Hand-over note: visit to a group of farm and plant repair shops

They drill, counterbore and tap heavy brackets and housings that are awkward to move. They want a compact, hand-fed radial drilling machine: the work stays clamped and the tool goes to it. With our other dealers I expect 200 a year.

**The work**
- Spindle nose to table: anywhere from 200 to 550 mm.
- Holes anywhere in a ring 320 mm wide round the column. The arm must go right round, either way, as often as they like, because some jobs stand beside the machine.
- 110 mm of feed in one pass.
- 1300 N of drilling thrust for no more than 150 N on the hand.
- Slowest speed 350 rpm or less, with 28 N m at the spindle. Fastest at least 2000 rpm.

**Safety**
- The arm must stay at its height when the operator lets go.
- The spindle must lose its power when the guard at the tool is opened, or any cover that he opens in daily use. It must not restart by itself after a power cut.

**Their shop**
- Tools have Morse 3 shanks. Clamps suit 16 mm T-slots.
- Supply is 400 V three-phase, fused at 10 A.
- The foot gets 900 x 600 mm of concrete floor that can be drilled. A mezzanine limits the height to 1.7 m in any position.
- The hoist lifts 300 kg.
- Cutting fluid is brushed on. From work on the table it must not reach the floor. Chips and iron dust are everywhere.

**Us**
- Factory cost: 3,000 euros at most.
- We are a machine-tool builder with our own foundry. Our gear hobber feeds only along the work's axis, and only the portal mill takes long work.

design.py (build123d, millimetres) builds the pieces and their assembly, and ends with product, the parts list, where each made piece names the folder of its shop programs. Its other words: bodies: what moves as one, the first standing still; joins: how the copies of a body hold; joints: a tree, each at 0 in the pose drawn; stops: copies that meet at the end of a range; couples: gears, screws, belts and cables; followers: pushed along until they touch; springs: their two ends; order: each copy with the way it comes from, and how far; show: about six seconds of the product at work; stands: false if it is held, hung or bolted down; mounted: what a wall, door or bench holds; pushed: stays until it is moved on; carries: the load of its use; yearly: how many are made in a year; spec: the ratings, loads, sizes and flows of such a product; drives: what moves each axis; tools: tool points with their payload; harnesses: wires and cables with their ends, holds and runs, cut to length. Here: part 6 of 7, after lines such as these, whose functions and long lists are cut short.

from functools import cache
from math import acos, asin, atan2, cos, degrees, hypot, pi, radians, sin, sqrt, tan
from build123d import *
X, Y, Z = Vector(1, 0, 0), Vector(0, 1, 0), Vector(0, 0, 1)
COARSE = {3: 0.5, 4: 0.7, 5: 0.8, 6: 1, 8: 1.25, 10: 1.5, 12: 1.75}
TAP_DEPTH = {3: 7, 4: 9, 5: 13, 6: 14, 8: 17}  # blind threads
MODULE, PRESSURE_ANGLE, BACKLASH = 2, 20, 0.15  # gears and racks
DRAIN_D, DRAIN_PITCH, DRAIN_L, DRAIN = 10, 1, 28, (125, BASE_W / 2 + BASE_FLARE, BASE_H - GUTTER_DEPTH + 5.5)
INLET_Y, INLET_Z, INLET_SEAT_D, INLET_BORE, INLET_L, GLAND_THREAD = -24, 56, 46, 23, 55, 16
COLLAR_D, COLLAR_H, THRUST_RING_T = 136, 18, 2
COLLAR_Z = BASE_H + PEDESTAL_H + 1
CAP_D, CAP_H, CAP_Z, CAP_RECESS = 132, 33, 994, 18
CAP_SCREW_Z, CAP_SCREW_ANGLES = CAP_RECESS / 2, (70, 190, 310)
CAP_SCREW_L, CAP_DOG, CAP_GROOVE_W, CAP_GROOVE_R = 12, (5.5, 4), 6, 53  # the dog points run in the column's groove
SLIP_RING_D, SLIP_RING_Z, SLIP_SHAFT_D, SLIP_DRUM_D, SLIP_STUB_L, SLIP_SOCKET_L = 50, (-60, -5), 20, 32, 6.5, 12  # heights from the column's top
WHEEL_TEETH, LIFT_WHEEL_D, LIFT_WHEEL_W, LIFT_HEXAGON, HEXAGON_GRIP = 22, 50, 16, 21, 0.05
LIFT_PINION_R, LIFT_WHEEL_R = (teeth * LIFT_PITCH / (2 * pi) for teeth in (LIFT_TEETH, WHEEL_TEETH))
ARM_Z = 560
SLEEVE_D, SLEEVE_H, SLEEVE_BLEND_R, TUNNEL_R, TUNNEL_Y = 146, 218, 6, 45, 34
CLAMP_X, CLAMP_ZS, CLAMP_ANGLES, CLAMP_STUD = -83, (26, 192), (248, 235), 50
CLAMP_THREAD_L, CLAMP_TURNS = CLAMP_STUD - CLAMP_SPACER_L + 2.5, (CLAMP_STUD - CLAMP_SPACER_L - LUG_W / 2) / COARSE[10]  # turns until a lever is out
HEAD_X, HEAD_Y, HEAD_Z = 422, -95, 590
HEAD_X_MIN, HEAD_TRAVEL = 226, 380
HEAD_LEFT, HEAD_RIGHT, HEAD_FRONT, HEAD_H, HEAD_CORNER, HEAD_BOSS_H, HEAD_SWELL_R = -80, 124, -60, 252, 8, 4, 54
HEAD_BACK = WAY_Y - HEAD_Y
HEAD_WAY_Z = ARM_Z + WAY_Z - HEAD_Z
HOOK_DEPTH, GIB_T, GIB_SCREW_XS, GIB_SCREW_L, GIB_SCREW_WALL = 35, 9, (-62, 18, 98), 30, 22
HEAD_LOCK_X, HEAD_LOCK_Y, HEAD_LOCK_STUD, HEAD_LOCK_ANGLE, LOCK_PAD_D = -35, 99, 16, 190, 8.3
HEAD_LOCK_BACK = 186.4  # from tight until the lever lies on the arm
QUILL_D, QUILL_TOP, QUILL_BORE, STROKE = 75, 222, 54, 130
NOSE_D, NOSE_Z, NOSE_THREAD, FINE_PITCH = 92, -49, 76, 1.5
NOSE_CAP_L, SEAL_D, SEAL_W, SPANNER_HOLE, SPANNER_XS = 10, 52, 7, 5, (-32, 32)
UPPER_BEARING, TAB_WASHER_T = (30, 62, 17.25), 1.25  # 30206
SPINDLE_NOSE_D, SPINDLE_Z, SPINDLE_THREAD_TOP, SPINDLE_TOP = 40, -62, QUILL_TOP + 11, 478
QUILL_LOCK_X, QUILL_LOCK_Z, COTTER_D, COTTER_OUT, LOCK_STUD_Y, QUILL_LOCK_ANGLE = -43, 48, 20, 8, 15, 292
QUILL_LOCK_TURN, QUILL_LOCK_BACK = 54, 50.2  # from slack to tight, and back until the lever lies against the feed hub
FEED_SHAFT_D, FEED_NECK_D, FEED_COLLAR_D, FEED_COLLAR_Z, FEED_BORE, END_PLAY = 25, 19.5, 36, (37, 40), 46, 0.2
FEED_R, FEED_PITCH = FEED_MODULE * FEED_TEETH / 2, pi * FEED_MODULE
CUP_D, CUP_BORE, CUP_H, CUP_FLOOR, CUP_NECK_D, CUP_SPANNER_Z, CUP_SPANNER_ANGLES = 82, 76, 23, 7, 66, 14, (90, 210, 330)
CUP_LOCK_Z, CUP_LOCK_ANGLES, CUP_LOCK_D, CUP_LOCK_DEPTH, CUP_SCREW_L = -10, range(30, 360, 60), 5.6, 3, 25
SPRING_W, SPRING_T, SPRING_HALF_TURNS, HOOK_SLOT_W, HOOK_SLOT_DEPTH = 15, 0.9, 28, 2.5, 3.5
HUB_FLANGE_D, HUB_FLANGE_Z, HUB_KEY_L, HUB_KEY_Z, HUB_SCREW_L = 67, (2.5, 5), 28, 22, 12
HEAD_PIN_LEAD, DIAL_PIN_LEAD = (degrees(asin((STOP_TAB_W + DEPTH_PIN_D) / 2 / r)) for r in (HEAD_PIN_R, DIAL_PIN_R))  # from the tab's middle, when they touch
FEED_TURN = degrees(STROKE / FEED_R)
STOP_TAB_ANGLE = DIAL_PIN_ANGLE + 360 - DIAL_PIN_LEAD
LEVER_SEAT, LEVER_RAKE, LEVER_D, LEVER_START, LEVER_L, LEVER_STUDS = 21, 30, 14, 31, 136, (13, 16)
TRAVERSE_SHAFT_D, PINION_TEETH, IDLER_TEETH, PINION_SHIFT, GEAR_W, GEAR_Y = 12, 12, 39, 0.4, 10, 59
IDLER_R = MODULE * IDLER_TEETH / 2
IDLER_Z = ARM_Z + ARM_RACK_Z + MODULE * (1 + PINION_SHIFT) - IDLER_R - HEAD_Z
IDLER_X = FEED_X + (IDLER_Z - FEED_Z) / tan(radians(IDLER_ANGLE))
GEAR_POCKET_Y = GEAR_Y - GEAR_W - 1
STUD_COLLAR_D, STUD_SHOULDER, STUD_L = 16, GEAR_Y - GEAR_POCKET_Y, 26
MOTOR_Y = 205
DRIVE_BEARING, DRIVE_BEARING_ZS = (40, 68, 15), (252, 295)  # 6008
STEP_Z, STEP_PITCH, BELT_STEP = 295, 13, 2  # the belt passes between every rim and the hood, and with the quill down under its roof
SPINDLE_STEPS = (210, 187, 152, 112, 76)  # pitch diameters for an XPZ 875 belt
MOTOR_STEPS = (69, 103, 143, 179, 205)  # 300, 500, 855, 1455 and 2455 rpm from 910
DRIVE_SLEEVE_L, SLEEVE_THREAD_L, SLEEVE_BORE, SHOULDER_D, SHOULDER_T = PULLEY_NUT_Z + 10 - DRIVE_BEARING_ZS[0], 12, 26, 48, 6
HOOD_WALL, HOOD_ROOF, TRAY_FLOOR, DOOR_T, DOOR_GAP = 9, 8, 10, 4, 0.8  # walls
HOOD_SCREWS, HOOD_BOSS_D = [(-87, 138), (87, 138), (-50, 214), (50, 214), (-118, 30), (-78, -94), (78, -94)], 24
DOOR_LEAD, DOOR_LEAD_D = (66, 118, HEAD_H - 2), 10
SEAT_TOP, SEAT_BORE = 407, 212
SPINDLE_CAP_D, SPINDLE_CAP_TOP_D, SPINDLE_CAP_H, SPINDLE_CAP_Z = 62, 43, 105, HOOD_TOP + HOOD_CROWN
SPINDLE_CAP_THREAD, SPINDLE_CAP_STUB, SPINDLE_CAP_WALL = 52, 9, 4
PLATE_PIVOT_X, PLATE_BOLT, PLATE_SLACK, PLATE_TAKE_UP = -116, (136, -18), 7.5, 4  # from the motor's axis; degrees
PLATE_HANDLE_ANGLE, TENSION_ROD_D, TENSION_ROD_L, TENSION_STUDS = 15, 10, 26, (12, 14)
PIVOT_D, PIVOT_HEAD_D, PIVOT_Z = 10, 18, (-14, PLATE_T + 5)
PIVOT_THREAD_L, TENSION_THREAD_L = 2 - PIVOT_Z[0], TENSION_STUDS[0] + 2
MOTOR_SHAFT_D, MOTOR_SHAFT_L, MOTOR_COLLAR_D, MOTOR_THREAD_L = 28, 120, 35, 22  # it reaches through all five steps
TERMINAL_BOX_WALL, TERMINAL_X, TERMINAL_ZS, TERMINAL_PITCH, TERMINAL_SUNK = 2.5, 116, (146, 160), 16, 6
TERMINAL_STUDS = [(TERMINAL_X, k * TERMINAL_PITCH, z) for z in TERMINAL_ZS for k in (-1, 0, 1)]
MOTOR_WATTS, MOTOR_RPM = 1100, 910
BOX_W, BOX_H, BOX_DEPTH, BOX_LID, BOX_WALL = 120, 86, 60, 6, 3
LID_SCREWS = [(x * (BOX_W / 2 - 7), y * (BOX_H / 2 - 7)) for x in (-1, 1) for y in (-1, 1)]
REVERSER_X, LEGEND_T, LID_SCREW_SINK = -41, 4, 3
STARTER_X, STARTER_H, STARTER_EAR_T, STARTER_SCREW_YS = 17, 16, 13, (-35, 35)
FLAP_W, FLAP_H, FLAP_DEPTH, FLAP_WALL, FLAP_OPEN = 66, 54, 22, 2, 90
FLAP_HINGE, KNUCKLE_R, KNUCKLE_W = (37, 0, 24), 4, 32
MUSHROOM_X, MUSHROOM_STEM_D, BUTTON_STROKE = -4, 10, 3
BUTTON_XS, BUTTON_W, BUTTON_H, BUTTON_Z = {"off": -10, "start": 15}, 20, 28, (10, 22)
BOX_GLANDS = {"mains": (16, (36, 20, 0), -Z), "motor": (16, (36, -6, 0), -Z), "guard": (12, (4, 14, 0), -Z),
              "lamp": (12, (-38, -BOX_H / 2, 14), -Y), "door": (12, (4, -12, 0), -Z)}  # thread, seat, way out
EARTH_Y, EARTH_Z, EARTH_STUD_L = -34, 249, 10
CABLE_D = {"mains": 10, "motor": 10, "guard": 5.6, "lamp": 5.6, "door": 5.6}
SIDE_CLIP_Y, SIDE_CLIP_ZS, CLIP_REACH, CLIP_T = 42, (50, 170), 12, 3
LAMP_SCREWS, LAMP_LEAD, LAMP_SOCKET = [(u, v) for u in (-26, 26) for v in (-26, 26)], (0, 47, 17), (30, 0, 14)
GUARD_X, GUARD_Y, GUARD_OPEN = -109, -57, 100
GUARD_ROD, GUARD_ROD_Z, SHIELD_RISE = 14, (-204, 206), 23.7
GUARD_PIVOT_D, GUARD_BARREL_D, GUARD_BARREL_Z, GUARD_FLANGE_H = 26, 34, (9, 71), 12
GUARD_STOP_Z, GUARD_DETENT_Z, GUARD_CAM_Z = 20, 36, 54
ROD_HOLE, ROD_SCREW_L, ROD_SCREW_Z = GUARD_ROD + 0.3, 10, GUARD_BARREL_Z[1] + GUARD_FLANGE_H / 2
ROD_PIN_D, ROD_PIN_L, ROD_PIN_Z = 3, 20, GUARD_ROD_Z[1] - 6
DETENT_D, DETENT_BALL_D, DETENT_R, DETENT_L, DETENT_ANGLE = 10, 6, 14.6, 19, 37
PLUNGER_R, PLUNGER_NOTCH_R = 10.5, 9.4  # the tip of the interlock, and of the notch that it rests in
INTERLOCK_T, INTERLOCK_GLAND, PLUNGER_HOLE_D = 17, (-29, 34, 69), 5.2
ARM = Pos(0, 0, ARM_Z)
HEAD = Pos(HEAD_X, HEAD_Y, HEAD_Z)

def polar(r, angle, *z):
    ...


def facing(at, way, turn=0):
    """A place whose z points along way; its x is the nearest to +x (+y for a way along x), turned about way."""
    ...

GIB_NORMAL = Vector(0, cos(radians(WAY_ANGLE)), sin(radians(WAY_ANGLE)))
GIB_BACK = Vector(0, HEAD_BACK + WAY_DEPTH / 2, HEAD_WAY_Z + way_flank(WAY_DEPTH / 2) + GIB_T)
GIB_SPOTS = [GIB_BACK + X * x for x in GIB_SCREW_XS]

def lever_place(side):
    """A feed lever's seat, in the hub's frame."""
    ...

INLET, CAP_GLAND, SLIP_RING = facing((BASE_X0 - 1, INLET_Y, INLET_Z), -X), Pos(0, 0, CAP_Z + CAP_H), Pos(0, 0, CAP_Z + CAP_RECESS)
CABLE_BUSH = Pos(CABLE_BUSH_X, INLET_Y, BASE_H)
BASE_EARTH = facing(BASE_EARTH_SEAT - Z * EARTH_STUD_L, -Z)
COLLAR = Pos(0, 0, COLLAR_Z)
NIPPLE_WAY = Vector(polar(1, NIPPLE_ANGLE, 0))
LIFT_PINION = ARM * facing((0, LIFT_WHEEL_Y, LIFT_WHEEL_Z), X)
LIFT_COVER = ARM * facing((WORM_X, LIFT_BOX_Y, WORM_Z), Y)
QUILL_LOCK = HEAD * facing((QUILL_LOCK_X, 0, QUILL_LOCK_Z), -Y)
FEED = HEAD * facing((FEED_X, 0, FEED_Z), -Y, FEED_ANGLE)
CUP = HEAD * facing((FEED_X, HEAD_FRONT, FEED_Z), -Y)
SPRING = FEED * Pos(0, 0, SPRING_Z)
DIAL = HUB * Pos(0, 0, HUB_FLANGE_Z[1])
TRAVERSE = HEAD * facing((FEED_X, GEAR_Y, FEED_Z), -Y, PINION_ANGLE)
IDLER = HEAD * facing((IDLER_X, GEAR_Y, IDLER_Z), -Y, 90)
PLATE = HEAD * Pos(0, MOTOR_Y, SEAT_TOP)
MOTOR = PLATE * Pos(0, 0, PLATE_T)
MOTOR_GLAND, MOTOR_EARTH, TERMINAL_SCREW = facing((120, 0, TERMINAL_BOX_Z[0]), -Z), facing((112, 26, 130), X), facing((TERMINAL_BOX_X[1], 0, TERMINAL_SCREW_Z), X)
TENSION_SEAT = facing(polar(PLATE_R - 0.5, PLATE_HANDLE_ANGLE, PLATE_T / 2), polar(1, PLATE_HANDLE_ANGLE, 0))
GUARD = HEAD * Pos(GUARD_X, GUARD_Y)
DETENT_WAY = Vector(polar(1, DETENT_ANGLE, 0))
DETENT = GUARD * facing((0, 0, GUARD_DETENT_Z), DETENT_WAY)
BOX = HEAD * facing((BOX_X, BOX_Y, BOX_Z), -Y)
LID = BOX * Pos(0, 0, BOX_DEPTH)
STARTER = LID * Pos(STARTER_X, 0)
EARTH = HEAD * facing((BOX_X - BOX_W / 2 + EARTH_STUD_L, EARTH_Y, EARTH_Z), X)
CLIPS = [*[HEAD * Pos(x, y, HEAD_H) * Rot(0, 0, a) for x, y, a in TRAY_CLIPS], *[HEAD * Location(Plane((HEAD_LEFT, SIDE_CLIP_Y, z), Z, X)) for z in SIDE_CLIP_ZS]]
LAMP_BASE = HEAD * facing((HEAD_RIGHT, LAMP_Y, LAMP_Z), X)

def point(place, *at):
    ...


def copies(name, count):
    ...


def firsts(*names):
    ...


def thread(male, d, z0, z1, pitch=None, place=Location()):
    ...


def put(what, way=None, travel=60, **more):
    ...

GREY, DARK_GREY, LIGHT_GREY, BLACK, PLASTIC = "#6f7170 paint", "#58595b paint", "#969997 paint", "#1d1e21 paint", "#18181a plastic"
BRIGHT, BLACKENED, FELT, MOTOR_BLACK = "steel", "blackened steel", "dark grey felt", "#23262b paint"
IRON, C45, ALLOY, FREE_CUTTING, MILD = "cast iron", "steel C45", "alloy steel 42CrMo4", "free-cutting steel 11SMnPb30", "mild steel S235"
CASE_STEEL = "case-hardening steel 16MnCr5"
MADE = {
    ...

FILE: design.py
    "Head": (IRON, GREY, [thread(False, 8, 0, 20, place=facing((IDLER_X, GEAR_POCKET_Y, IDLER_Z), -Y)),
                          thread(False, 8, 0, TAP_DEPTH[8], place=facing((QUILL_LOCK_X, LOCK_STUD_Y, QUILL_LOCK_Z), Y)),
                          *[thread(False, 6, 0, GIB_SCREW_WALL, place=facing(spot, GIB_NORMAL)) for spot in GIB_SPOTS]]),
    "Gib": (IRON, BRIGHT), "Lock pad": ("brass C360", "brass"), "Speed chart": ("aluminium 5052-H32", BLACK), "Lock cotter": (C45, BRIGHT),
    "Quill": (C45, BRIGHT, [thread(False, NOSE_THREAD, NOSE_Z, NOSE_Z + NOSE_CAP_L, FINE_PITCH)]),
    "Nose cap": (C45, BLACKENED, [thread(True, NOSE_THREAD, 0, NOSE_CAP_L, FINE_PITCH)]),
    "Spindle": (ALLOY, BRIGHT, [thread(True, UPPER_BEARING[0], QUILL_TOP, SPINDLE_THREAD_TOP, FINE_PITCH)]),
    "Feed shaft": (CASE_STEEL, BRIGHT), "Spring cup": (IRON, BRIGHT),
    "Feed hub": (FREE_CUTTING, "zinc steel", [thread(False, 12, 0, -LEVER_STUDS[0], place=facing(*lever_place(side))) for side in (1, -1)]),
    "Feed lever": (ALLOY, "zinc steel", [thread(True, 12, 0, -LEVER_STUDS[0]), thread(True, 12, LEVER_L, LEVER_L + LEVER_STUDS[1])]),
    "Depth dial": ("aluminium 6061-T6", "aluminium"), "Dial clamp": (C45, BLACKENED), "Stop ring": (MILD, BLACKENED), "Dial pointer": ("aluminium 5052-H32", BLACK),
    "Traverse shaft": (C45, BRIGHT), "Traverse pinion": (CASE_STEEL, BRIGHT), "Idler gear": (C45, BRIGHT),
    "Idler stud": (C45, BRIGHT, [thread(True, 8, STUD_SHOULDER, STUD_L)]),
    "Bearing carrier": (IRON, BRIGHT), "Drive sleeve": (C45, BRIGHT, [thread(True, DRIVE_BEARING[0], DRIVE_SLEEVE_L, DRIVE_SLEEVE_L - SLEEVE_THREAD_L, FINE_PITCH)]),
    "Bearing spacer": (C45, BRIGHT), "Spindle pulley": ("aluminium A356", "aluminium"), "Motor pulley": ("aluminium A356", "aluminium"),
    "Belt tray": (IRON, LIGHT_GREY),
    "Belt hood": (IRON, LIGHT_GREY, [thread(False, SPINDLE_CAP_THREAD, SPINDLE_CAP_Z, SPINDLE_CAP_Z - HOOD_ROOF, FINE_PITCH),
                                     thread(False, 8, SEAT_TOP, SEAT_TOP - PIVOT_THREAD_L, place=Pos(PLATE_PIVOT_X, MOTOR_Y))]),
    "Right door": ("aluminium A356", LIGHT_GREY), "Left door": ("aluminium A356", LIGHT_GREY),
    "Spindle cap": ("acetal (POM)", PLASTIC, [thread(True, SPINDLE_CAP_THREAD, 0, -SPINDLE_CAP_STUB, FINE_PITCH)]),
    "Motor plate": (MILD, LIGHT_GREY, [thread(False, 8, 0, -TENSION_THREAD_L, place=TENSION_SEAT)]),
    "Plate pivot": (C45, BLACKENED, [thread(True, 8, 0, PIVOT_Z[0])]),
    "Tension rod": (ALLOY, "zinc steel", [thread(True, 8, 0, -TENSION_STUDS[0]), thread(True, 8, TENSION_ROD_L, TENSION_ROD_L + TENSION_STUDS[1])]),
    "Guard bracket": ("aluminium 6061-T6", "#2c2f32 paint"), "Guard pivot": (FREE_CUTTING, BLACKENED), "Guard rod": ("aluminium 6061-T6", BLACK), "Shield": ("PC", "clear"),
    "Switch bracket": ("aluminium 6061-T6", GREY), "Quill buffer": ("rubber NBR", "black rubber"),
    "Lift pinion": (CASE_STEEL, BRIGHT), "Name plate": ("aluminium 5052-H32", "aluminium"), "Crank hub": (FREE_CUTTING, GREY),
    "Thrust washer": ("bronze CuSn12", "bronze"), "Table strip": ("rubber NBR", "black rubber"),
}

STANDARD = {
    "Pedestal washer": "ISO7089 M12", "Pedestal screw": "ISO4762 M12x50", "Column set screw": "ISO4026 M10x25",
    "Collar screw": "ISO10642 M4x10", "Torque pin": "ISO2338 5x24",
    "Lift cover screw": "ISO10642 M5x20", "Crank screw": "ISO4762 M6x12", "Rack screw": "ISO4762 M6x20", "Rack dowel": "ISO2338 6x24", "Stop screw": "ISO4762 M6x12",
    "Gib screw": "ISO4026 M6x30", "Gib nut": "ISO4032 M6", "Lock stud": "ROD M8x110",
    "Dial screw": "ISO4762 M4x8", "Pointer screw": "ISO7045 M3x6",
    "Pinion pin": "ISO2338 4x18", "Handwheel nut": "ISO7040 M8", "Carrier screw": "ISO4762 M6x20",
    "Drive bearing outer": "BEARING 6008", "Drive bearing inner": "BEARING 6008",  # sealed, 6008-2RS
    "Idler bearing outer": "BEARING 6001", "Idler bearing inner": "BEARING 6001",  # sealed, 6001-2RS
    "Tray screw": "ISO4762 M8x25", "Hood screw": "ISO4762 M6x25", "Door screw": "ISO7045 M4x12", "Plate washer": "ISO7089 M10", "Plate bolt": "ISO4017 M10x40",
    "Motor washer": "ISO7089 M10", "Motor bolt": "ISO4017 M10x25",
    "Guard bracket screw": "ISO4762 M6x25", "Rod set screw": "ISO4026 M6x10", "Guard stop pin": "ISO2338 4x32",
    "Shield screw": "ISO7045 M5x16", "Interlock screw": "ISO7045 M4x25", "Bracket screw": "ISO4762 M6x25", "Box washer": "ISO7089 M6", "Box screw": "ISO4762 M6x45",
    "Box top screw": "ISO7045 M5x12", "Lid screw": "ISO7045 M4x12", "Starter screw": "ISO7045 M4x25", "Starter nut": "ISO10511 M4", "Lamp screw": "ISO4762 M5x16",
    "Earth screw": "ISO7045 M4x8", "Clip screw": "ISO7045 M4x10", "Terminal lid screw": "ISO7045 M4x12",
    "Inlet screw": "ISO7045 M3x10", "Door switch screw": "ISO7045 M4x20", "Tongue screw": "ISO7045 M4x8", "Pulley bolt": "ISO4017 M10x30", "Rod pin": "ISO2338 3x20",
    "Spindle cap screw": "ISO4762 M5x8",
}
SCREW_FINISHES = {**dict.fromkeys(("Lid screw", "Shield screw", "Pointer screw"), BLACKENED),
                  **dict.fromkeys(("Lift cover screw", "Crank screw", "Dial screw", "Rack screw", "Door screw", "Plate bolt", "Motor bolt"), "zinc steel")}

MOTOR_UNIT = "three-phase induction motor IEC 90L B5, 400 V 1100 W 910 rpm, with long shaft 28 x 120"  # six poles, 6207 at the drive end
LAMP_UNIT = "gooseneck machine lamp 24 V 35 W with fused 400 V transformer foot and switch"
BOX_UNIT = "enclosure 120 x 86 x 60 IP54 with lid"
STARTER_UNIT = "no-volt release switch 400 V 8 A with overload trip and emergency stop flap"
REVERSER_UNIT = "cam reversing switch 400 V 10 A"
INTERLOCK_UNIT = "plunger limit switch with positive opening contact, 400 V 3 A"
DETENT_UNIT = "spring ball plunger M10x19, 40 to 80 N"
HANDWHEEL_UNIT = "ripple handwheel 140, bore 10 with keyway"  # the keyway lies in a steel bush
LOWER_UNIT, UPPER_UNIT = "tapered roller bearing 30207", "tapered roller bearing 30206"
FRONT_UNIT, REAR_UNIT, PINION_UNIT = (f"drawn cup needle roller bearing HK {size}" for size in (2520, 1812, 2010))
SLIP_UNIT = "slip ring, three poles and earth, 400 V 10 A, with M12 power connector and rotor cable"
BOUGHT = {  # name, material, finish, grams, threads
    "Grease nipple": ("grease nipple DIN 71412 A M6", "steel", "zinc steel", 3, [thread(True, 6, 0, -5)]),
    "Oiler": ("press-in ball oiler 6", "brass", "brass", 1), "Flush nipple": ("drive-in flush grease nipple DIN 3405, 6", "steel", "zinc steel", 1.3),
    "Large gland": ("cable gland M16 for 10 mm", "PA6", PLASTIC, 8, [thread(True, 16, 0, -8, 1.5)]),
    "Small gland": ("cable gland M12 for 5.6 mm", "PA6", PLASTIC, 5, [thread(True, 12, 0, -8, 1.5)]),
    "Large gland nut": ("gland lock nut M16x1.5", "PA6", PLASTIC, 1.3, [thread(False, 16, 0, -5, 1.5)]),
    "Small gland nut": ("gland lock nut M12x1.5", "PA6", PLASTIC, 0.8, [thread(False, 12, 0, -5, 1.5)]),
    "Column gland": ("cable gland M16 for 10 mm", "PA6", PLASTIC, 8, [thread(True, 16, 0, -8, 1.5)]),
    "Slip ring case": (SLIP_UNIT, "PBT-GF30 V0", PLASTIC, 130), "Slip ring rotor": (SLIP_UNIT, "PBT-GF30 V0", PLASTIC, 90, [thread(True, GLAND_THREAD, 0, SLIP_STUB_L, FINE_PITCH)]),
    "Column cap screw": ("dog point set screw ISO 4028 M8x12 with locking patch", "steel", BLACKENED, 3.5, [thread(True, 8, 0, CAP_DOG[1] - CAP_SCREW_L)]),
    "Motor gland": ("nickel-plated cable gland M20 for 10 mm", "brass", "chrome", 36, [thread(True, 20, 0, -8, 1.5)]),
    "Mains inlet": ("flanged mains power inlet plug M23 IP67 with potted back shell, three poles and earth, 400 V 16 A", "PA6-GF30 V0", PLASTIC, 45),
    "Cable bush": ("push-in strain relief bush 10x20x25", "PA6", PLASTIC, 6), "Drain plug": ("screw plug DIN 906 M10x1", "steel", BLACKENED, 4, [thread(True, DRAIN_D, 0, -8, DRAIN_PITCH)]),
    "Sleeve lever": ("adjustable clamp lever 92, M10x50", "steel", BLACK, 190, [thread(True, 10, 0, -CLAMP_STUD)]),
    "Head lock lever": ("adjustable clamp lever 65, M10x16", "steel", BLACK, 80, [thread(True, 10, 0, -HEAD_LOCK_STUD)]),
    "Quill lock lever": ("adjustable clamp lever 65, M8 tapped", "steel", BLACK, 45, [thread(False, 8, 0, 14)]),
    "Wheel bush": ("wrapped bronze bush 12x14x20", "phosphor bronze", "bronze", 7), "Traverse bush": ("wrapped bronze bush 12x14x15", "phosphor bronze", "bronze", 5),
    "Crank grip": ("revolving handle 26 x 86, M10", "steel", PLASTIC, 110, [thread(True, 10, 0, -11)]),
    "Crank washer": ("washer ISO 7093 M6", "steel", "zinc steel", 3), "Handwheel washer": ("washer ISO 7093 M8", "steel", "zinc steel", 6),
    "Eye bolt": ("eye bolt DIN 580 M12", "steel", "brass", 180, [thread(True, 12, 0, -20.5)]),
    "Quill key": ("dog point set screw ISO 4028 M10x30 with locking patch", "steel", BLACKENED, 15, [thread(True, 10, 0, -25)]),
    "Hub set screw": ("set screw ISO 4026 M6x12 with locking patch", "steel", BLACKENED, 2, [thread(True, 6, 0, -HUB_SCREW_L)]),
    "Spring cup screw": ("dog point set screw ISO 4028 M8x25 with locking patch", "steel", BLACKENED, 8, [thread(True, 8, 0, 4 - CUP_SCREW_L)]),
    "Guard detent": (DETENT_UNIT, "steel", BLACKENED, 8, [thread(True, DETENT_D, 0, -DETENT_L)]), "Detent ball": (DETENT_UNIT, "steel", BRIGHT, 0.9),
    "Nose seal": ("radial shaft seal 40x52x7", "rubber NBR", "black rubber", 12), "Chip seal": ("radial shaft seal 35x55x8", "rubber NBR", "black rubber", 18),
    "Front needle cup": (FRONT_UNIT, "steel", BRIGHT, 15), "Front needle cage": (FRONT_UNIT, "steel", BRIGHT, 18),
    "Rear needle cup": (REAR_UNIT, "steel", BRIGHT, 7), "Rear needle cage": (REAR_UNIT, "steel", BRIGHT, 6),
    "Pinion needle cup": (PINION_UNIT, "steel", BRIGHT, 7), "Pinion needle cage": (PINION_UNIT, "steel", BRIGHT, 5),
    "Pulley washer": ("shaft end washer 10.5x40x6", "steel", BLACKENED, 55), "Screw retainer": ("retaining washer for captive screws M4", "PA6", PLASTIC, 0.04),
    "Lower bearing cup": (LOWER_UNIT, "steel", BRIGHT, 120), "Lower bearing cone": (LOWER_UNIT, "steel", BRIGHT, 210),
    "Upper bearing cup": (UPPER_UNIT, "steel", BRIGHT, 85), "Upper bearing cone": (UPPER_UNIT, "steel", BRIGHT, 145),
    "Tab washer": ("tab washer MB6", "steel", BRIGHT, 8), "Pedestal lock washer": ("split lock washer DIN 127 B M12", "spring steel", BLACKENED, 4),
    "Spindle nut": ("lock nut KM6 M30x1.5", "steel", BLACKENED, 43, [thread(False, 30, 0, 7, 1.5)]),
    "Pulley nut": ("self-locking nut KM8 M40x1.5", "steel", BLACKENED, 85, [thread(False, 40, 0, 9, 1.5)]),
    "Arbor": ("drill chuck arbor MT3 B16", "steel", BRIGHT, 320), "Depth pin": ("hardened dowel pin ISO 8734 4x12", "hardened steel", BRIGHT, 1.2),
    "Return spring": ("spiral power spring 15 x 0.9 x 2200, 1.9 to 2.9 N m", "spring steel", BLACKENED, 233),  # wound up 3.5 of its 6.7 turns; quill, spindle and tool weigh 1.25 N m on it
    "Hub key": ("parallel key DIN 6885 8x7x28", "steel", BRIGHT, 12), "Pulley key": ("parallel key DIN 6885 8x7x36", "steel", BRIGHT, 15),
    "Handwheel key": ("parallel key DIN 6885 3x3x16", "steel", BRIGHT, 1), "Motor key": ("parallel key DIN 6885 8x7x90", "steel", BRIGHT, 39),
    "Feed knob": ("oval knob 33 x 40, M12", "bakelite", PLASTIC, 42, [thread(False, 12, 0, 19)]),
    "Tension grip": ("taper handle 19 x 52, M8", "bakelite", PLASTIC, 14, [thread(False, 8, 0, 16)]),
    "Handwheel": (HANDWHEEL_UNIT, "bakelite", PLASTIC, 170), "Handwheel rim": (HANDWHEEL_UNIT, "aluminium", "chrome", 130),
    "Belt": ("V-belt XPZ 875", "rubber", "black rubber", 60),
    "Motor case": (MOTOR_UNIT, "cast iron", MOTOR_BLACK, 21500, [thread(False, 20, 0, -TERMINAL_BOX_WALL, 1.5, MOTOR_GLAND), thread(False, 4, 0, -9, place=MOTOR_EARTH),
                                                            thread(False, 4, -TERMINAL_BOX_WALL, -13, place=TERMINAL_SCREW)]),
    "Motor shaft": (MOTOR_UNIT, "steel", BRIGHT, 850, [thread(False, 10, -MOTOR_SHAFT_L, MOTOR_THREAD_L - MOTOR_SHAFT_L)]),
    "Terminal lid": (MOTOR_UNIT, "aluminium", MOTOR_BLACK, 95), "Rating plate": (MOTOR_UNIT, "aluminium", "aluminium", 3),
    "Stud insulator": (MOTOR_UNIT, "bakelite", "#5a3620 plastic", 25), "Terminal stud": (MOTOR_UNIT, "brass", "brass", 2.3), "Star link": (MOTOR_UNIT, "brass", "brass", 2.7),
    "Interlock": (INTERLOCK_UNIT, "PBT-GF30 V0", PLASTIC, 45), "Interlock plunger": (INTERLOCK_UNIT, "steel", BRIGHT, 3),
    "Door switch": ("tongue-operated safety interlock switch with positive opening contact, 400 V 3 A", "PBT-GF30 V0", PLASTIC, 60),
    "Door tongue": ("flat operating tongue 40 x 24", "stainless steel", BRIGHT, 8),
    "Switch box": (BOX_UNIT, "ABS V0", "#26272a plastic", 120, [thread(False, 4, BOX_DEPTH - BOX_LID, BOX_DEPTH - BOX_LID - 12, place=Pos(at)) for at in LID_SCREWS]),
    "Switch lid": ("lid of " + BOX_UNIT, "ABS V0", "#26272a plastic", 38),
    "Earth stud": ("earth stud M4, hexagon 7 x 10, tapped M4", "brass", "brass", 3.5, [thread(True, 4, -EARTH_STUD_L, -EARTH_STUD_L - 8), thread(False, 4, 0, -8.5)]),
    "Earth lock washer": ("serrated lock washer DIN 6798 A M4", "steel", "zinc steel", 0.2),
    "Large clip": ("P-clip for 10 mm cable", "PA6", PLASTIC, 1.2), "Small clip": ("P-clip for 5.6 mm cable", "PA6", PLASTIC, 0.9),
    "Legend plate": ("switch front plate 30 x 30 with ring nut", "PA6 V0", "#e4e6e6 plastic", 4, [thread(False, 16, 0, LEGEND_T, 1)]),
    "Reversing switch": (REVERSER_UNIT, "PA6 V0", PLASTIC, 60, [thread(True, 16, LEGEND_T, -BOX_WALL, 1)]), "Reversing knob": (REVERSER_UNIT, "PA6 V0", PLASTIC, 5),
    "Starter": (STARTER_UNIT, "PA6 V0", "#8b8d96 plastic", 170), "Stop flap": (STARTER_UNIT, "PC", "#f7d02c plastic", 25),
    "Stop button": (STARTER_UNIT, "PC", "#e21f2d plastic", 10),
    "Start button": (STARTER_UNIT, "PC", "#1f9a48 plastic", 5), "Off button": (STARTER_UNIT, "PC", "#e21f2d plastic", 5),
    "Lamp base": (LAMP_UNIT, "PA6-GF30 V0", "#25282d plastic", 900), "Lamp neck": (LAMP_UNIT, "steel", "#2d3037 plastic", 260), "Lamp cap": (LAMP_UNIT, "PA6-GF30", "chrome", 40),
    "Lamp shade": (LAMP_UNIT, "aluminium", BLACK, 130), "Lamp bulb": (LAMP_UNIT, "glass", "#fff3d6 glass", 28), "Lamp glass": (LAMP_UNIT, "glass", "clear", 30),
}

LIFT_RANGE = (COLLAR_Z + COLLAR_H - ARM_Z, CAP_Z - ARM_Z - SLEEVE_H)
TRAVERSE_RANGE = (HEAD_X_MIN - HEAD_X, HEAD_X_MIN + HEAD_TRAVEL - HEAD_X)
STOP_RING_RANGE = (HEAD_PIN_LEAD - 360 - STOP_TAB_ANGLE, -HEAD_PIN_LEAD - STOP_TAB_ANGLE)
SHIELD_DROP = GUARD_BARREL_Z[1] + GUARD_FLANGE_H + ROD_PIN_D / 2 - ROD_PIN_Z
LIFT_RATE, TRAVERSE_RATE, FEED_RATE = radians(LIFT_PINION_R) / WHEEL_TEETH, -radians(MODULE * PINION_TEETH / 2), radians(FEED_R)  # mm a degree of the hand
BELT_RATIO = SPINDLE_STEPS[BELT_STEP] / MOTOR_STEPS[BELT_STEP]
MOTOR_TORQUE = MOTOR_WATTS / (MOTOR_RPM * pi / 30)
SLEEVE_FREE = {"lower clamp": 90, "upper clamp": 90}
HEAD_FREE = {"head lock": 45}


def joint(name, kind, on, moves, place, axis, span=None, **more):
    return {"name": name, "type": kind, "on": on, "moves": moves, "at": point(place), "axis": list(axis), **({"range": sorted(span)} if span else {}), **more}


CLIP_NAMES = copies("Large clip", 3) + copies("Small clip", 4)
LAMP_PARTS = ("Lamp base", "Lamp neck", "Lamp cap", "Lamp shade", "Lamp bulb", "Lamp glass")
EARTH_SET = ("Earth stud", "Earth lock washer", "Earth screw")


def way_in(place, way):
    return [round(v, 5) for v in (place * Pos(way)).position - place.position]


def terminal(on, by, place, at, out, row=None, **more):
    return {"on": on if on[-1].isdigit() else f"{on}-1", "by": by, "at": point(place, *at), "out": way_in(place, out), **({"row": way_in(place, row)} if row else {}), **more}


def clip_hold(k, cable):
    return {"by": CLIP_NAMES[k], "at": point(CLIPS[k], 0, 0, -(CABLE_D[cable] + CLIP_T) / 2), "along": way_in(CLIPS[k], X)}


def gland_hold(copy, place):
    return {"by": copy, "at": point(place, 0, 0, 12), "along": way_in(place, Z)}


def box_gland(cable):
    return BOX * facing(*BOX_GLANDS[cable][1:])


def jacket_end(gland, body="head", inside=9):
    return {"by": "strip", "body": body, "at": point(gland, 0, 0, -inside), "along": way_in(gland, -Z)}


def fitted_after(step, **places):
    return {name: {**place, "after": step} for name, place in places.items()}


def in_head(*points):
    return [point(HEAD, *at) for at in points]


def in_box(*points):
    return [point(BOX, *at) for at in points]


PHASES = (("1", "brown"), ("2", "black"), ("3", "grey"))
MAINS_AMPS, MOTOR_AMPS, COIL_NETS, EARTH_WIRE = 3.1, 3, ("HOLD", "LINK", "COIL"), "1.5 mm2 green-yellow"
BOX_OPEN = "Small gland nut-2"  # the last step before the switch lid goes on


def mains_cable(start, end):
    return {"kind": "4x1.5 rubber cable", "d": CABLE_D["mains"], "from": start, "to": end,
            "cores": [*[[f"L{pin}", pin, pin, colour, MAINS_AMPS] for pin, colour in PHASES], ["PE", "4", "4", "green-yellow"]]}


def two_cores(cable, nets, to):
    """A two-core cable from the starter to a switch or the lamp."""
    cores = [(net, pin, colour) for net, (pin, colour) in zip(nets, PHASES)]
    return {"cables": [{"kind": "2x0.75 cable", "d": CABLE_D[cable], "from": "jacket", "to": to, "cores": [[net, pin, pin, colour, 0.1] for net, pin, colour in cores]}],
            "wires": [[net, f"starter.{pin}", f"jacket.{pin}", f"0.75 mm2 {colour}", 0.1] for net, pin, colour in cores]}


# Supply: 400 V, three phases and earth, 3.1 A, from the workshop's 10 A fuses to the inlet, and by the Riser cable through base and column to the slip ring.
# That cable is potted into the inlet and goes into the bare base with it; pedestal, column and arm are threaded over its free end, which then gets its plug.
# Its slack winds inside the column, and lets that plug be drawn out of the top.
# The slip ring's own Mains cable goes on through the cap's gland to the starter, and turns with cap and arm.
# The loop over the column leans forward, so that its slack falls away from the crank as the arm rises.
# Earth: a stud each on base and head, and the motor's own screw.
# Motor, 1.1 kW: starter, Link wires, reversing switch, Motor cable. The stop button opens the starter, which stays open until start is pressed again.
# Chuck guard's interlock and belt door's switch: in series with the starter's coil, by the Guard and Door cables, which meet on its linked terminals.
# Lamp, 35 W: from L1 and L2 before the starter, by the Lamp cable, to its own fused transformer.
HARNESSES = [
    {"name": "Riser", "after": "Earth screw-2",
     "ends": {"supply": terminal("Mains inlet", "mould", INLET, (0, 0, -INLET_L), -Z), "base": terminal("Earth stud-2", "ring M4", BASE_EARTH, (0, 0, 0), X, Z),
              "brushes": terminal("Slip ring case", "M12 power 4", SLIP_RING, (0, 0, SLIP_RING_Z[0] - SLIP_SOCKET_L), -Z, X, fitted_in_place=True)},
     "holds": {"deck": {"by": "Cable bush-1", "at": point(CABLE_BUSH, 0, 0, -3), "along": way_in(CABLE_BUSH, Z)}},
     "runs": [["supply", 103, *[point(CABLE_BUSH, *at) for at in ((-35, 0, -58), (-8, 0, -46))], "deck",
               900, [10, 34, 240], [-34, 10, 340], [-10, -34, 440], [34, -10, 540], [10, 34, 640], [-30, 10, 740], "brushes"],
              ["supply", 105, [-15, -30, 58], [0, -50, 72], "base"]],
     "cables": [mains_cable("supply", "brushes")], "wires": [["PE", "supply.4", "base.1", EARTH_WIRE]]},
    {"name": "Mains", "after": "Column gland-1",
     "ends": {"rings": terminal("Slip ring rotor", "lead", SLIP_RING, (0, 0, SLIP_STUB_L), Z),
              **fitted_after(BOX_OPEN, jacket=jacket_end(box_gland("mains")), starter=terminal("Starter", "ferrule", LID, (4, 19.8, -13), Y, X, pitch=6),
                             earth=terminal("Earth stud", "ring M4", EARTH, (0, 0, 0), X, Z))},
     "holds": {"cap": gland_hold("Column gland-1", CAP_GLAND),
               **fitted_after(BOX_OPEN, left=clip_hold(0, "mains"), right=clip_hold(1, "mains"), box=gland_hold("Large gland-1", box_gland("mains")))},
     "runs": [["rings", 20.5, "cap"],
              {"via": ["cap", 915, [-24, -28, 1090], [-62, -52, 1015], [-86, -12, 900], [-74, 56, 805], [-5, 86, 765], [70, 72, 766], [165, 25, 770], [255, 3, 802], "left"], "cover": "sleeve"},
              ["left", 145, "right", 262, *in_head((190, 112, 246), (246, 88, 247)), "box", 21, "jacket"],
              {"via": ["jacket", 105, *in_box((25, 28, 20), (-14, 30, 22), (-14, 32, 42)), "starter"], "cover": "sleeve"},
              ["jacket", 145, *in_box((22, 22, 28), (5, 32, 18), (-35, 26, 12)), "earth"]],
     "cables": [mains_cable("rings", "jacket")],
     "wires": [*[[f"L{pin}", f"jacket.{pin}", f"starter.{pin}", f"1.5 mm2 {colour}", MAINS_AMPS] for pin, colour in PHASES],
               ["PE", "jacket.4", "earth.1", EARTH_WIRE]]},
    {"name": "Link", "after": "Starter nut-2",
     "ends": {"starter": terminal("Starter", "ferrule", LID, (20, -19.8, -13), -Y, X, pitch=6),
              "reverser": terminal("Reversing switch", "ferrule", LID, (REVERSER_X + 3, -13, -13), -Y, X, pitch=6)},
     "runs": [["starter", 75, point(LID, -10, -35, -15), "reverser"]],
     "wires": [[f"T{pin}", f"starter.{pin}", f"reverser.{pin}", f"1.5 mm2 {colour}", MOTOR_AMPS] for pin, colour in PHASES]},
    {"name": "Motor", "after": BOX_OPEN,
     "ends": {**{net: terminal(stud, "ring M4", MOTOR, at, -Z, X) for net, stud, at in zip("UVW", copies("Terminal stud", 3), TERMINAL_STUDS)},
              "frame": terminal("Motor case", "ring M4", MOTOR * MOTOR_EARTH, (0, 0, 0), -Y, Z),
              "tail": jacket_end(MOTOR * MOTOR_GLAND, "motor", 16), "jacket": jacket_end(box_gland("motor")),
              "reverser": terminal("Reversing switch", "ferrule", LID, (REVERSER_X + 13, -3, -32), X, Y, pitch=6),
              "earth": terminal("Earth stud", "ring M4", EARTH, (0, 0, 0), X, Z)},
     "holds": {"gland": gland_hold("Motor gland-1", MOTOR * MOTOR_GLAND), "tray": clip_hold(2, "motor"), "box": gland_hold("Large gland-2", box_gland("motor"))},
     "runs": [["tail", 39, "U"], ["tail", 32, "V"], ["tail", 39, "W"], ["tail", 48, "frame"],
              ["tail", 28, "gland", 375, *in_head((124, 228, 452), (128, 270, 405), (122, 270, 345), (92, 244, 276), (68, 205, 243)),
               "tray", 275, *in_head((100, 116, 234), (200, 96, 223), (245, 65, 221)), "box", 21, "jacket"],
              ["jacket", 100, *in_box((32, -20, 26), (10, -24, 27)), "reverser"], ["jacket", 120, *in_box((15, 2, 20), (-35, 18, 10)), "earth"]],
     "cables": [{"kind": "4x1.5 rubber cable", "d": CABLE_D["motor"], "from": "jacket", "to": "tail",
                 "cores": [*[[net, pin, pin, colour, MOTOR_AMPS] for net, (pin, colour) in zip("UVW", PHASES)], ["PE", "4", "4", "green-yellow"]]}],
     "wires": [*[[net, f"reverser.{pin}", f"jacket.{pin}", f"1.5 mm2 {colour}", MOTOR_AMPS] for net, (pin, colour) in zip("UVW", PHASES)],
               ["PE", "earth.1", "jacket.4", EARTH_WIRE],
               *[[net, f"tail.{pin}", f"{net}.1", f"1.5 mm2 {colour}", MOTOR_AMPS] for net, (pin, colour) in zip("UVW", PHASES)], ["PE", "tail.4", "frame.1", EARTH_WIRE]]},

    {"name": "Guard", "after": BOX_OPEN,
     "ends": {"switch": terminal("Interlock", "lead", GUARD, INTERLOCK_GLAND, -X), "starter": terminal("Starter", "ferrule", LID, (34, 4, -20), -Z, X, pitch=6),
              "jacket": jacket_end(box_gland("guard"))},
     "holds": {"low": clip_hold(5, "guard"), "high": clip_hold(6, "guard"), "left": clip_hold(3, "guard"),
               "right": clip_hold(4, "guard"), "box": gland_hold("Small gland-1", box_gland("guard"))},
     "runs": [["switch", 225, *in_head((-163, -15, 35), (-130, 10, -22), (-92, 35, 0)), "low", 125, "high", 125,
               *in_head((-86, 56, 220), (-70, 68, 244)), "left", 144, "right", 144, *in_head((195, 66, 243)),
               "box", 21, "jacket"], ["jacket", 90, *in_box((-3, 8, 24), (-2, 2, 14), (24, 4, 10)), "starter"]],
     **two_cores("guard", COIL_NETS[:2], "switch")},
    {"name": "Door", "after": BOX_OPEN,
     "ends": {"switch": terminal("Door switch", "lead", HEAD, DOOR_LEAD, -Z), "starter": terminal("Starter", "ferrule", LID, (20, -8, -20), -Z, X, pitch=6),
              "jacket": jacket_end(box_gland("door"))},
     "holds": {"box": gland_hold("Small gland-3", box_gland("door"))},
     "runs": [["switch", 235, *in_head((85, 119, 219), (150, 108, 210), (205, 72, 213)), "box", 21, "jacket"],
              ["jacket", 88, *in_box((-6, -12, 24), (-12, -6, 12), (12, -1, 12)), "starter"]],
     **two_cores("door", COIL_NETS[1:], "switch")},
    {"name": "Lamp", "after": BOX_OPEN,
     "ends": {"lamp": terminal("Lamp base", "lead", LAMP_BASE, LAMP_LEAD, Y), "starter": terminal("Starter", "ferrule", LID, (-2, -14, -20), -Z, X, pitch=6),
              "jacket": jacket_end(box_gland("lamp"))},
     "holds": {"box": gland_hold("Small gland-2", box_gland("lamp"))},
     "runs": [["lamp", 90, "box", 21, "jacket"], ["jacket", 88, *in_box((-28, -20, 12), (-8, -32, 9), (8, -26, 12)), "starter"]],
     **two_cores("lamp", ("L1", "L2"), "lamp")},
]

product = {
    "name": "Radial drilling machine",
    "yearly": 200,
    "pieces": {
        **{name: {"folder": name.lower().replace(" ", "_"), **dict(zip(("material", "finish", "threads"), rest))} for name, rest in MADE.items()},
        **{name: {"bought": size} for name, size in STANDARD.items()},
        **{name: {"bought": STANDARD[name], "finish": finish} for name, finish in SCREW_FINISHES.items()},
        **{name: dict(zip(("bought", "material", "finish", "grams", "threads"), rest)) for name, rest in BOUGHT.items()},
    },
    "bodies": {
        "frame": ["Base-1"],
        "collar": [*firsts("Collar", "Thrust ring", "Lift rack", "Collar screw", "Grease nipple", "Column cap", "Column gland", "Slip ring rotor"), *copies("Column cap screw", 3)],
        "arm": [*firsts("Arm", "Lift axle", "Lift cover", "Worm bush", "Thrust washer", "Rack packing", "Arm rack", "Arm rule", "Eye bolt"),
                *copies("Clamp spacer", 2), *copies("Lift cover screw", 4),
                *copies("Rack screw", 4), *copies("Rack dowel", 2), *copies("Stop screw", 2), *copies("Column wiper", 2), "Oiler-3"],
        "lower lever": ["Sleeve lever-1"],
        "upper lever": ["Sleeve lever-2"],
        "crank": firsts("Lift worm", "Crank hub", "Crank", "Crank grip", "Crank washer", "Crank screw"),  # the grip revolves on its own stud
        "lift wheel": [*firsts("Lift pinion", "Lift wheel"), *copies("Wheel bush", 2)],
        # Gib, lock pad and cotter give a little as they clamp, and the lamp's neck bends by hand
        "head": [*firsts("Head", "Gib", "Lock pad", "Speed chart", "Flush nipple", "Lock stud", "Lock cotter", "Quill key", "Spring cup", "Spring cup screw",
                         "Name plate", "Front needle cup", "Rear needle cup", "Pinion needle cup", "Idler bearing inner", "Door switch", "Door tongue",
                         "Return spring", "Depth pin", "Dial pointer", "Idler stud", "Bearing carrier", "Belt", "Belt tray",
                         "Belt hood", "Right door", "Left door", "Spindle cap", "Spindle cap screw", "Plate pivot", "Plate washer",
                         "Plate bolt", "Guard bracket", "Guard stop pin", "Guard detent", "Interlock",
                         "Switch bracket", "Bracket screw", "Switch box", *EARTH_SET, "Switch lid", "Reversing switch", "Legend plate", "Starter",
                         *LAMP_PARTS), "Large gland-1", "Large gland-2", *copies("Large clip", 3), *copies("Small clip", 4), *copies("Clip screw", 7),
                 *copies("Gib screw", 3), *copies("Gib nut", 3), *copies("Way wiper", 2), *copies("Oiler", 2),
                 *copies("Pointer screw", 2), *copies("Carrier screw", 3), *copies("Drive bearing outer", 2),
                 *copies("Tray screw", 4), *copies("Hood screw", len(HOOD_SCREWS)), *copies("Door screw", 6), *copies("Screw retainer", 6),
                 *copies("Door switch screw", 2), *copies("Tongue screw", 2),
                 *copies("Guard bracket screw", 2), *copies("Interlock screw", 2), *copies("Box screw", 3), *copies("Box washer", 3), "Box top screw-1",
                 *copies("Large gland nut", 2), *copies("Small gland nut", 3), *copies("Starter nut", 2),
                 *copies("Small gland", 3), *copies("Lid screw", 4), *copies("Starter screw", 2), *copies("Lamp screw", 4)],
        "head lock": ["Head lock lever-1"],
        "quill lock": ["Quill lock lever-1"],
        "quill": firsts("Quill", "Quill buffer", "Nose cap", "Nose seal", "Chip seal", "Lower bearing cup", "Upper bearing cup"),
        "spindle": firsts("Spindle", "Lower bearing cone", "Upper bearing cone", "Tab washer", "Spindle nut", "Arbor"),
        "feed shaft": [*firsts("Feed shaft", "Hub key", "Feed hub", "Hub set screw", "Traverse bush", "Front needle cage", "Rear needle cage"),
                       *copies("Feed lever", 2), *copies("Feed knob", 2)],
        "dial": [*firsts("Depth dial", "Dial clamp"), "Depth pin-2", *copies("Dial screw", 2)],
        "stop ring": ["Stop ring-1"],
        "handwheel": firsts("Traverse shaft", "Traverse pinion", "Pinion pin", "Pinion needle cage", "Handwheel key", "Handwheel", "Handwheel rim", "Handwheel washer", "Handwheel nut"),
        "idler": firsts("Idler gear", "Idler bearing outer"),
        "drive sleeve": [*firsts("Drive sleeve", "Bearing spacer", "Pulley key", "Spindle pulley", "Pulley nut"), *copies("Drive bearing inner", 2)],
        "motor": [*firsts("Motor plate", "Motor case", "Rating plate", "Stud insulator", "Star link", "Terminal lid", "Terminal lid screw",
                          "Motor gland", "Tension rod", "Tension grip"), "Earth lock washer-3", "Earth screw-3",
                  *copies("Terminal stud", 6), *copies("Motor washer", 4), *copies("Motor bolt", 4)],
        "rotor": firsts("Motor shaft", "Motor key", "Motor pulley", "Pulley washer", "Pulley bolt"),
        "guard": firsts("Guard pivot", "Rod set screw"),
        "shield": [*firsts("Guard rod", "Rod pin", "Shield"), *copies("Shield screw", 2)],
        "detent": ["Detent ball-1"],
        "plunger": ["Interlock plunger-1"],
        "reversing knob": ["Reversing knob-1"],
        "stop flap": ["Stop flap-1"],
        "mushroom": ["Stop button-1"],
        "start button": ["Start button-1"],
        "off button": ["Off button-1"],
    },
    # Locking compound also holds the dial's pin, torque pin, slip ring, lock stud, idler stud, plate pivot, tension rod, feed levers,
    # collar screw, crank screw, pulley bolt, tongue screws and motor bolts; only their fits and threads are listed
    "joins": [
        ["Column-1", "Pedestal-1", "press"], ["Lift axle-1", "Arm-1", "press"], ["Worm bush-1", "Lift cover-1", "press"],
        *[[dowel, "Arm-1", "press"] for dowel in copies("Rack dowel", 2)],
        ["Lift wheel-1", "Lift pinion-1", "press"], *[[bush, "Lift pinion-1", "press"] for bush in copies("Wheel bush", 2)], ["Torque pin-1", "Column-1", "press"],
        ["Guard stop pin-1", "Guard bracket-1", "press"], ["Arm rule-1", "Arm-1", "glue"], ["Speed chart-1", "Head-1", "glue"],
        ["Lower bearing cup-1", "Quill-1", "press"], ["Upper bearing cup-1", "Quill-1", "press"],
        ["Lower bearing cone-1", "Spindle-1", "press"], ["Nose seal-1", "Nose cap-1", "press"],
        *[[oiler, "Head-1", "press"] for oiler in copies("Oiler", 2)], ["Pinion pin-1", "Traverse shaft-1", "press"],
        ["Arbor-1", "Spindle-1", "press"],  # a self-holding taper, which a drift frees
        ["Depth pin-1", "Head-1", "press"], ["Depth pin-2", "Depth dial-1", "press"], ["Traverse bush-1", "Feed shaft-1", "press"],
        ["Front needle cup-1", "Spring cup-1", "press"], ["Rear needle cup-1", "Head-1", "press"], ["Pinion needle cup-1", "Head-1", "press"],
        ["Idler bearing outer-1", "Idler gear-1", "press"], ["Idler bearing inner-1", "Idler stud-1", "press"],
        ["Chip seal-1", "Quill-1", "press"], ["Rod pin-1", "Guard rod-1", "press"], ["Cable bush-1", "Base-1", "press"], ["Name plate-1", "Head-1", "glue"],
        ["Oiler-3", "Arm-1", "press"], ["Flush nipple-1", "Head-1", "press"], ["Quill buffer-1", "Quill-1", "glue"], ["Table strip-1", "Base-1", "glue"],
        *[[wiper, "Arm-1", "glue"] for wiper in copies("Column wiper", 2)], *[[wiper, "Gib-1", "glue"] for wiper in copies("Way wiper", 2)],
        *[[ring, "Bearing carrier-1", "press"] for ring in copies("Drive bearing outer", 2)], *[[ring, "Drive sleeve-1", "press"] for ring in copies("Drive bearing inner", 2)],
    ],
    # Dial screws, plate bolt and rod set screw are slackened with a tool before depth, belt and shield are set; they have no joints
    "joints": [
        joint("swing", "hinge", "frame", "collar", COLLAR, Z, after=SLEEVE_FREE),
        joint("lift", "slide", "collar", "arm", ARM, Z, LIFT_RANGE, after=SLEEVE_FREE),
        *[joint(f"{which} clamp", "screw", "arm", f"{which} lever", ARM * Pos(CLAMP_X, 0, z), -Y, (0, 360 * CLAMP_TURNS), pitch=COARSE[10], comes_out=True)
          for which, z in zip(("lower", "upper"), CLAMP_ZS)],
        joint("crank", "hinge", "arm", "crank", LIFT_COVER, Y, [z / LIFT_RATE for z in LIFT_RANGE], after=SLEEVE_FREE, holds_by=["Lift worm-1", "Lift wheel-1"]),
        joint("lift wheel", "hinge", "arm", "lift wheel", LIFT_PINION, X),
        joint("traverse", "slide", "arm", "head", HEAD * Pos(0, HEAD_BACK, HEAD_WAY_Z), X, TRAVERSE_RANGE, after=HEAD_FREE),
        joint("head lock", "screw", "head", "head lock", HEAD * Pos(HEAD_LOCK_X, HEAD_LOCK_Y, GIB_BACK.Z), Y, (0, HEAD_LOCK_BACK), pitch=COARSE[10]),
        joint("handwheel", "hinge", "head", "handwheel", TRAVERSE, -Y, [x / TRAVERSE_RATE for x in TRAVERSE_RANGE], after=HEAD_FREE),
        joint("idler", "hinge", "head", "idler", IDLER, -Y),
        joint("feed", "slide", "head", "quill", HEAD, -Z, (0, STROKE)),
        joint("feed levers", "hinge", "head", "feed shaft", FEED, -Y, (0, FEED_TURN), holds_by="hand"),
        joint("depth setting", "hinge", "feed shaft", "dial", DIAL, -Y, (STOP_RING_RANGE[0], FEED_TURN), holds_by=["Dial clamp-1", "Feed hub-1"]),
        joint("stop ring", "hinge", "head", "stop ring", CUP, -Y, STOP_RING_RANGE),
        joint("quill lock", "screw", "head", "quill lock", QUILL_LOCK, -Y, (-QUILL_LOCK_TURN, QUILL_LOCK_BACK), pitch=COARSE[8]),
        joint("spindle drive", "hinge", "head", "drive sleeve", HEAD * Pos(0, 0, HEAD_H), -Z),
        joint("spindle", "hinge", "quill", "spindle", HEAD, -Z),
        joint("belt tension", "hinge", "head", "motor", PLATE * Pos(PLATE_PIVOT_X, 0), Z, (-PLATE_SLACK, PLATE_TAKE_UP), holds_by=["Plate washer-1", "Motor plate-1"]),
        joint("rotor", "hinge", "motor", "rotor", MOTOR, -Z),
        # The shield opens once the lower feed lever is turned out of its way.
        joint("guard", "hinge", "head", "guard", GUARD, -Z, (0, GUARD_OPEN), after={"feed levers": 90}, holds_by=["Detent ball-1", "Guard pivot-1"]),
        joint("shield height", "slide", "guard", "shield", GUARD * Pos(0, 0, ROD_SCREW_Z), Z, (SHIELD_DROP, SHIELD_RISE), holds_by=["Rod set screw-1", "Guard rod-1"]),
        joint("detent", "slide", "head", "detent", DETENT * Pos(0, 0, DETENT_R), DETENT_WAY, (0, 1.5)),
        joint("interlock", "slide", "head", "plunger", GUARD * Pos(0, PLUNGER_R, GUARD_CAM_Z), Y, (0, GUARD_PIVOT_D / 2 - PLUNGER_R)),
        joint("direction", "hinge", "head", "reversing knob", LID * Pos(REVERSER_X, 0), -Y, (-45, 45), holds_by=["Reversing switch-1", "Reversing knob-1"]),
        joint("stop flap", "hinge", "head", "stop flap", STARTER * Pos(FLAP_HINGE), Z, (0, FLAP_OPEN), holds_by="hand"),  # it also clicks shut
        joint("emergency stop", "slide", "stop flap", "mushroom", STARTER * Pos(MUSHROOM_X, 0, STARTER_H + FLAP_DEPTH), Y, (0, BUTTON_STROKE)),
        *[joint(name, "slide", "head", f"{name} button", STARTER * Pos(x, 0, STARTER_H), Y, (0, BUTTON_STROKE)) for name, x in BUTTON_XS.items()],
    ],
    "stops": [
        *[{"joint": "lift", "at": at, "between": ["Arm-1", stop]} for at, stop in zip(LIFT_RANGE, ("Collar-1", "Column cap-1"))],
        *[{"joint": "traverse", "at": at, "between": ["Head-1", stop]} for at, stop in zip(TRAVERSE_RANGE, copies("Stop screw", 2))],
        {"joint": "feed", "at": 0, "between": ["Quill buffer-1", "Head-1"]}, {"joint": "feed", "at": STROKE, "between": ["Quill-1", "Quill key-1"]},
        *[{"joint": "stop ring", "at": at, "between": ["Stop ring-1", "Depth pin-1"]} for at in STOP_RING_RANGE],
        *[{"joint": "quill lock", "at": at, "between": ["Quill lock lever-1", stop]} for at, stop in ((-QUILL_LOCK_TURN, "Lock cotter-1"), (QUILL_LOCK_BACK, "Feed hub-1"))],
        *[{"joint": "guard", "at": at, "between": ["Guard pivot-1", "Guard stop pin-1"]} for at in (0, GUARD_OPEN)],
        {"joint": "head lock", "at": HEAD_LOCK_BACK, "between": ["Head lock lever-1", "Arm-1"]},
        {"joint": "shield height", "at": SHIELD_RISE, "between": ["Shield-1", "Quill lock lever-1"]},
        {"joint": "shield height", "at": SHIELD_DROP, "between": ["Rod pin-1", "Guard pivot-1"]},
        *[{"joint": "stop flap", "at": at, "between": ["Stop flap-1", "Starter-1"]} for at in (0, FLAP_OPEN)],
        *[{"joint": "emergency stop", "at": at, "between": ["Stop button-1", "Stop flap-1"]} for at in (0, BUTTON_STROKE)],
        *[{"joint": name, "at": BUTTON_STROKE, "between": [f"{name.title()} button-1", "Starter-1"]} for name in BUTTON_XS],
    ],
    "couples": [
        {"follows": "lift wheel", "drive": "crank", "ratio": 1 / WHEEL_TEETH, "between": ["Lift wheel-1", "Lift worm-1"]},
        {"follows": "lift", "drive": "lift wheel", "ratio": radians(LIFT_PINION_R), "between": ["Lift rack-1", "Lift pinion-1"]},
        {"follows": "idler", "drive": "handwheel", "ratio": -PINION_TEETH / IDLER_TEETH, "between": ["Idler gear-1", "Traverse pinion-1"]},
        {"follows": "traverse", "drive": "idler", "ratio": radians(IDLER_R), "between": ["Arm rack-1", "Idler gear-1"]},
        {"follows": "feed", "drive": "feed levers", "ratio": FEED_RATE, "between": ["Quill-1", "Feed shaft-1"]},
        {"follows": "spindle", "drive": "spindle drive", "ratio": 1, "between": ["Spindle-1", "Drive sleeve-1"]},
        {"follows": "rotor", "drive": "spindle drive", "between": ["Motor pulley-1", "Spindle pulley-1"], "belt": "Belt-1"},
    ],
    "followers": [{"joint": "interlock", "between": ["Interlock plunger-1", "Guard pivot-1"], "toward": -1},
                  {"joint": "detent", "between": ["Detent ball-1", "Guard pivot-1"], "toward": -1},
                  {"joint": "stop ring", "between": ["Stop ring-1", "Depth pin-2"], "pushed": True}, {"joint": "off", "between": ["Off button-1", "Stop button-1"], "toward": -1}],
    "springs": [{"copy": "Return spring-1", "from": ["head", point(SPRING, -CUP_D / 2 + 1, -SPRING_T / 2, SPRING_W / 2)],
                 "to": ["feed shaft", point(SPRING, 2 - FEED_SHAFT_D / 2, SPRING_T / 2, SPRING_W / 2)]}],
    "harnesses": HARNESSES,
    # With the belt on the middle step; it is shifted by hand to the other four (33 N m on the lowest)
    "drives": [{"joint": "spindle drive", "by": ["Motor case-1", "Motor shaft-1"], "rated": round(0.95 * MOTOR_TORQUE * BELT_RATIO, 1),
                "peak": round(2.2 * MOTOR_TORQUE * BELT_RATIO),
                "speed": round(6 * MOTOR_RPM / BELT_RATIO), "brake": False}],
    "tools": [{"on": "Spindle-1", "at": point(HEAD, 0, 0, SPINDLE_Z), "payload_kg": 3}],
    "carries": [{"on": ["Base-1"], "newtons": 2000}],
    "stands": False,  # bolted down through the four pockets: with the arm swung aside and the head out, it would tip
    "mounted": ["Base-1"],
    "order": [
        put("Base"), put("Drain plug", Y), put("Cable bush", Z), put("Mains inlet", -X, 80), put(copies("Inlet screw", 4), -X), *[put(f"{name}-2", -Z, 100) for name in EARTH_SET],
        put("Pedestal", Z), put(copies("Pedestal washer", 6), Z), put(copies("Pedestal lock washer", 6), Z), put(copies("Pedestal screw", 6), Z), put("Table strip", Z),
        put("Column", Z, 200), put("Column set screw", NIPPLE_WAY), put("Torque pin", X), put("Thrust ring", Z, 760),
        {"group": "lift cover", "steps": [put("Lift cover"), put("Worm bush", -Y), put("Thrust washer", -Y)]},
        {"group": "lift wheel", "steps": [put("Lift pinion"), put("Lift wheel", -X), put("Wheel bush-1", -X), put("Wheel bush-2", X)]},
        {"group": "arm", "steps": [
            put("Arm"), put("Eye bolt", Z), put("Oiler-3", Z), put("Column wiper-1", -Z), put("Column wiper-2", Z),
            put("@lift wheel", Y), put("Lift axle", -X, 150), put("Lift worm", path=[[0, 0, 8], [0, 60, 0]]), put("@lift cover", Y), put(copies("Lift cover screw", 4), Y),
            put("Lift rack", path=[[0, -30, 0], [0, 0, 540]]), put("Collar", -Z), put("Collar screw", Y), put("Grease nipple", NIPPLE_WAY)]},
        {"group": "column cap", "steps": [put("Column cap"), put(firsts("Slip ring case", "Slip ring rotor"), -Z)]},
        put("@arm", Z, 760), put("@column cap", Z, 100), *[put(screw, polar(1, a, 0)) for screw, a in zip(copies("Column cap screw", 3), CAP_SCREW_ANGLES)], put("Column gland", Z),
        put(copies("Clamp spacer", 2), -Y, 80), put(copies("Sleeve lever", 2), -Y, 100),
        put("Crank hub", Y), put("Crank", Y), put("Crank washer", Y), put("Crank screw", Y), put("Crank grip", Y),
        put("Rack packing", -Y), put("Arm rack", -Y), put(copies("Rack screw", 4), -Y), put(copies("Rack dowel", 2), -Y), put("Arm rule", -Y), put("Stop screw-1", -Y),
        {"group": "nose cap", "steps": [put("Nose cap"), put("Nose seal", Z)]},
        {"group": "spindle", "steps": [put("Spindle"), put("Lower bearing cone", Z, 560)]},  # a tapered bearing comes apart: each ring is pressed by itself
        {"group": "quill", "steps": [
            put("Quill"), put("Chip seal", -Z, 80), put("Lower bearing cup", -Z), put("@spindle", -Z, 560), put(firsts("Upper bearing cup", "Upper bearing cone"), Z, 300),
            put("Tab washer", Z, 280), put("Spindle nut", Z, 280), put("@nose cap", -Z), put("Quill buffer", Z, 500)]},
        {"group": "traverse shaft", "steps": [put("Traverse shaft"), put("Traverse pinion", Y), put("Pinion pin", Plane(TRAVERSE).x_dir)]},
        {"group": "feed shaft", "steps": [put("Feed shaft"), put("Traverse bush", -Y)]},
        {"group": "spring cup", "steps": [put("Spring cup"), put(firsts("Front needle cup", "Front needle cage"), Y)]},
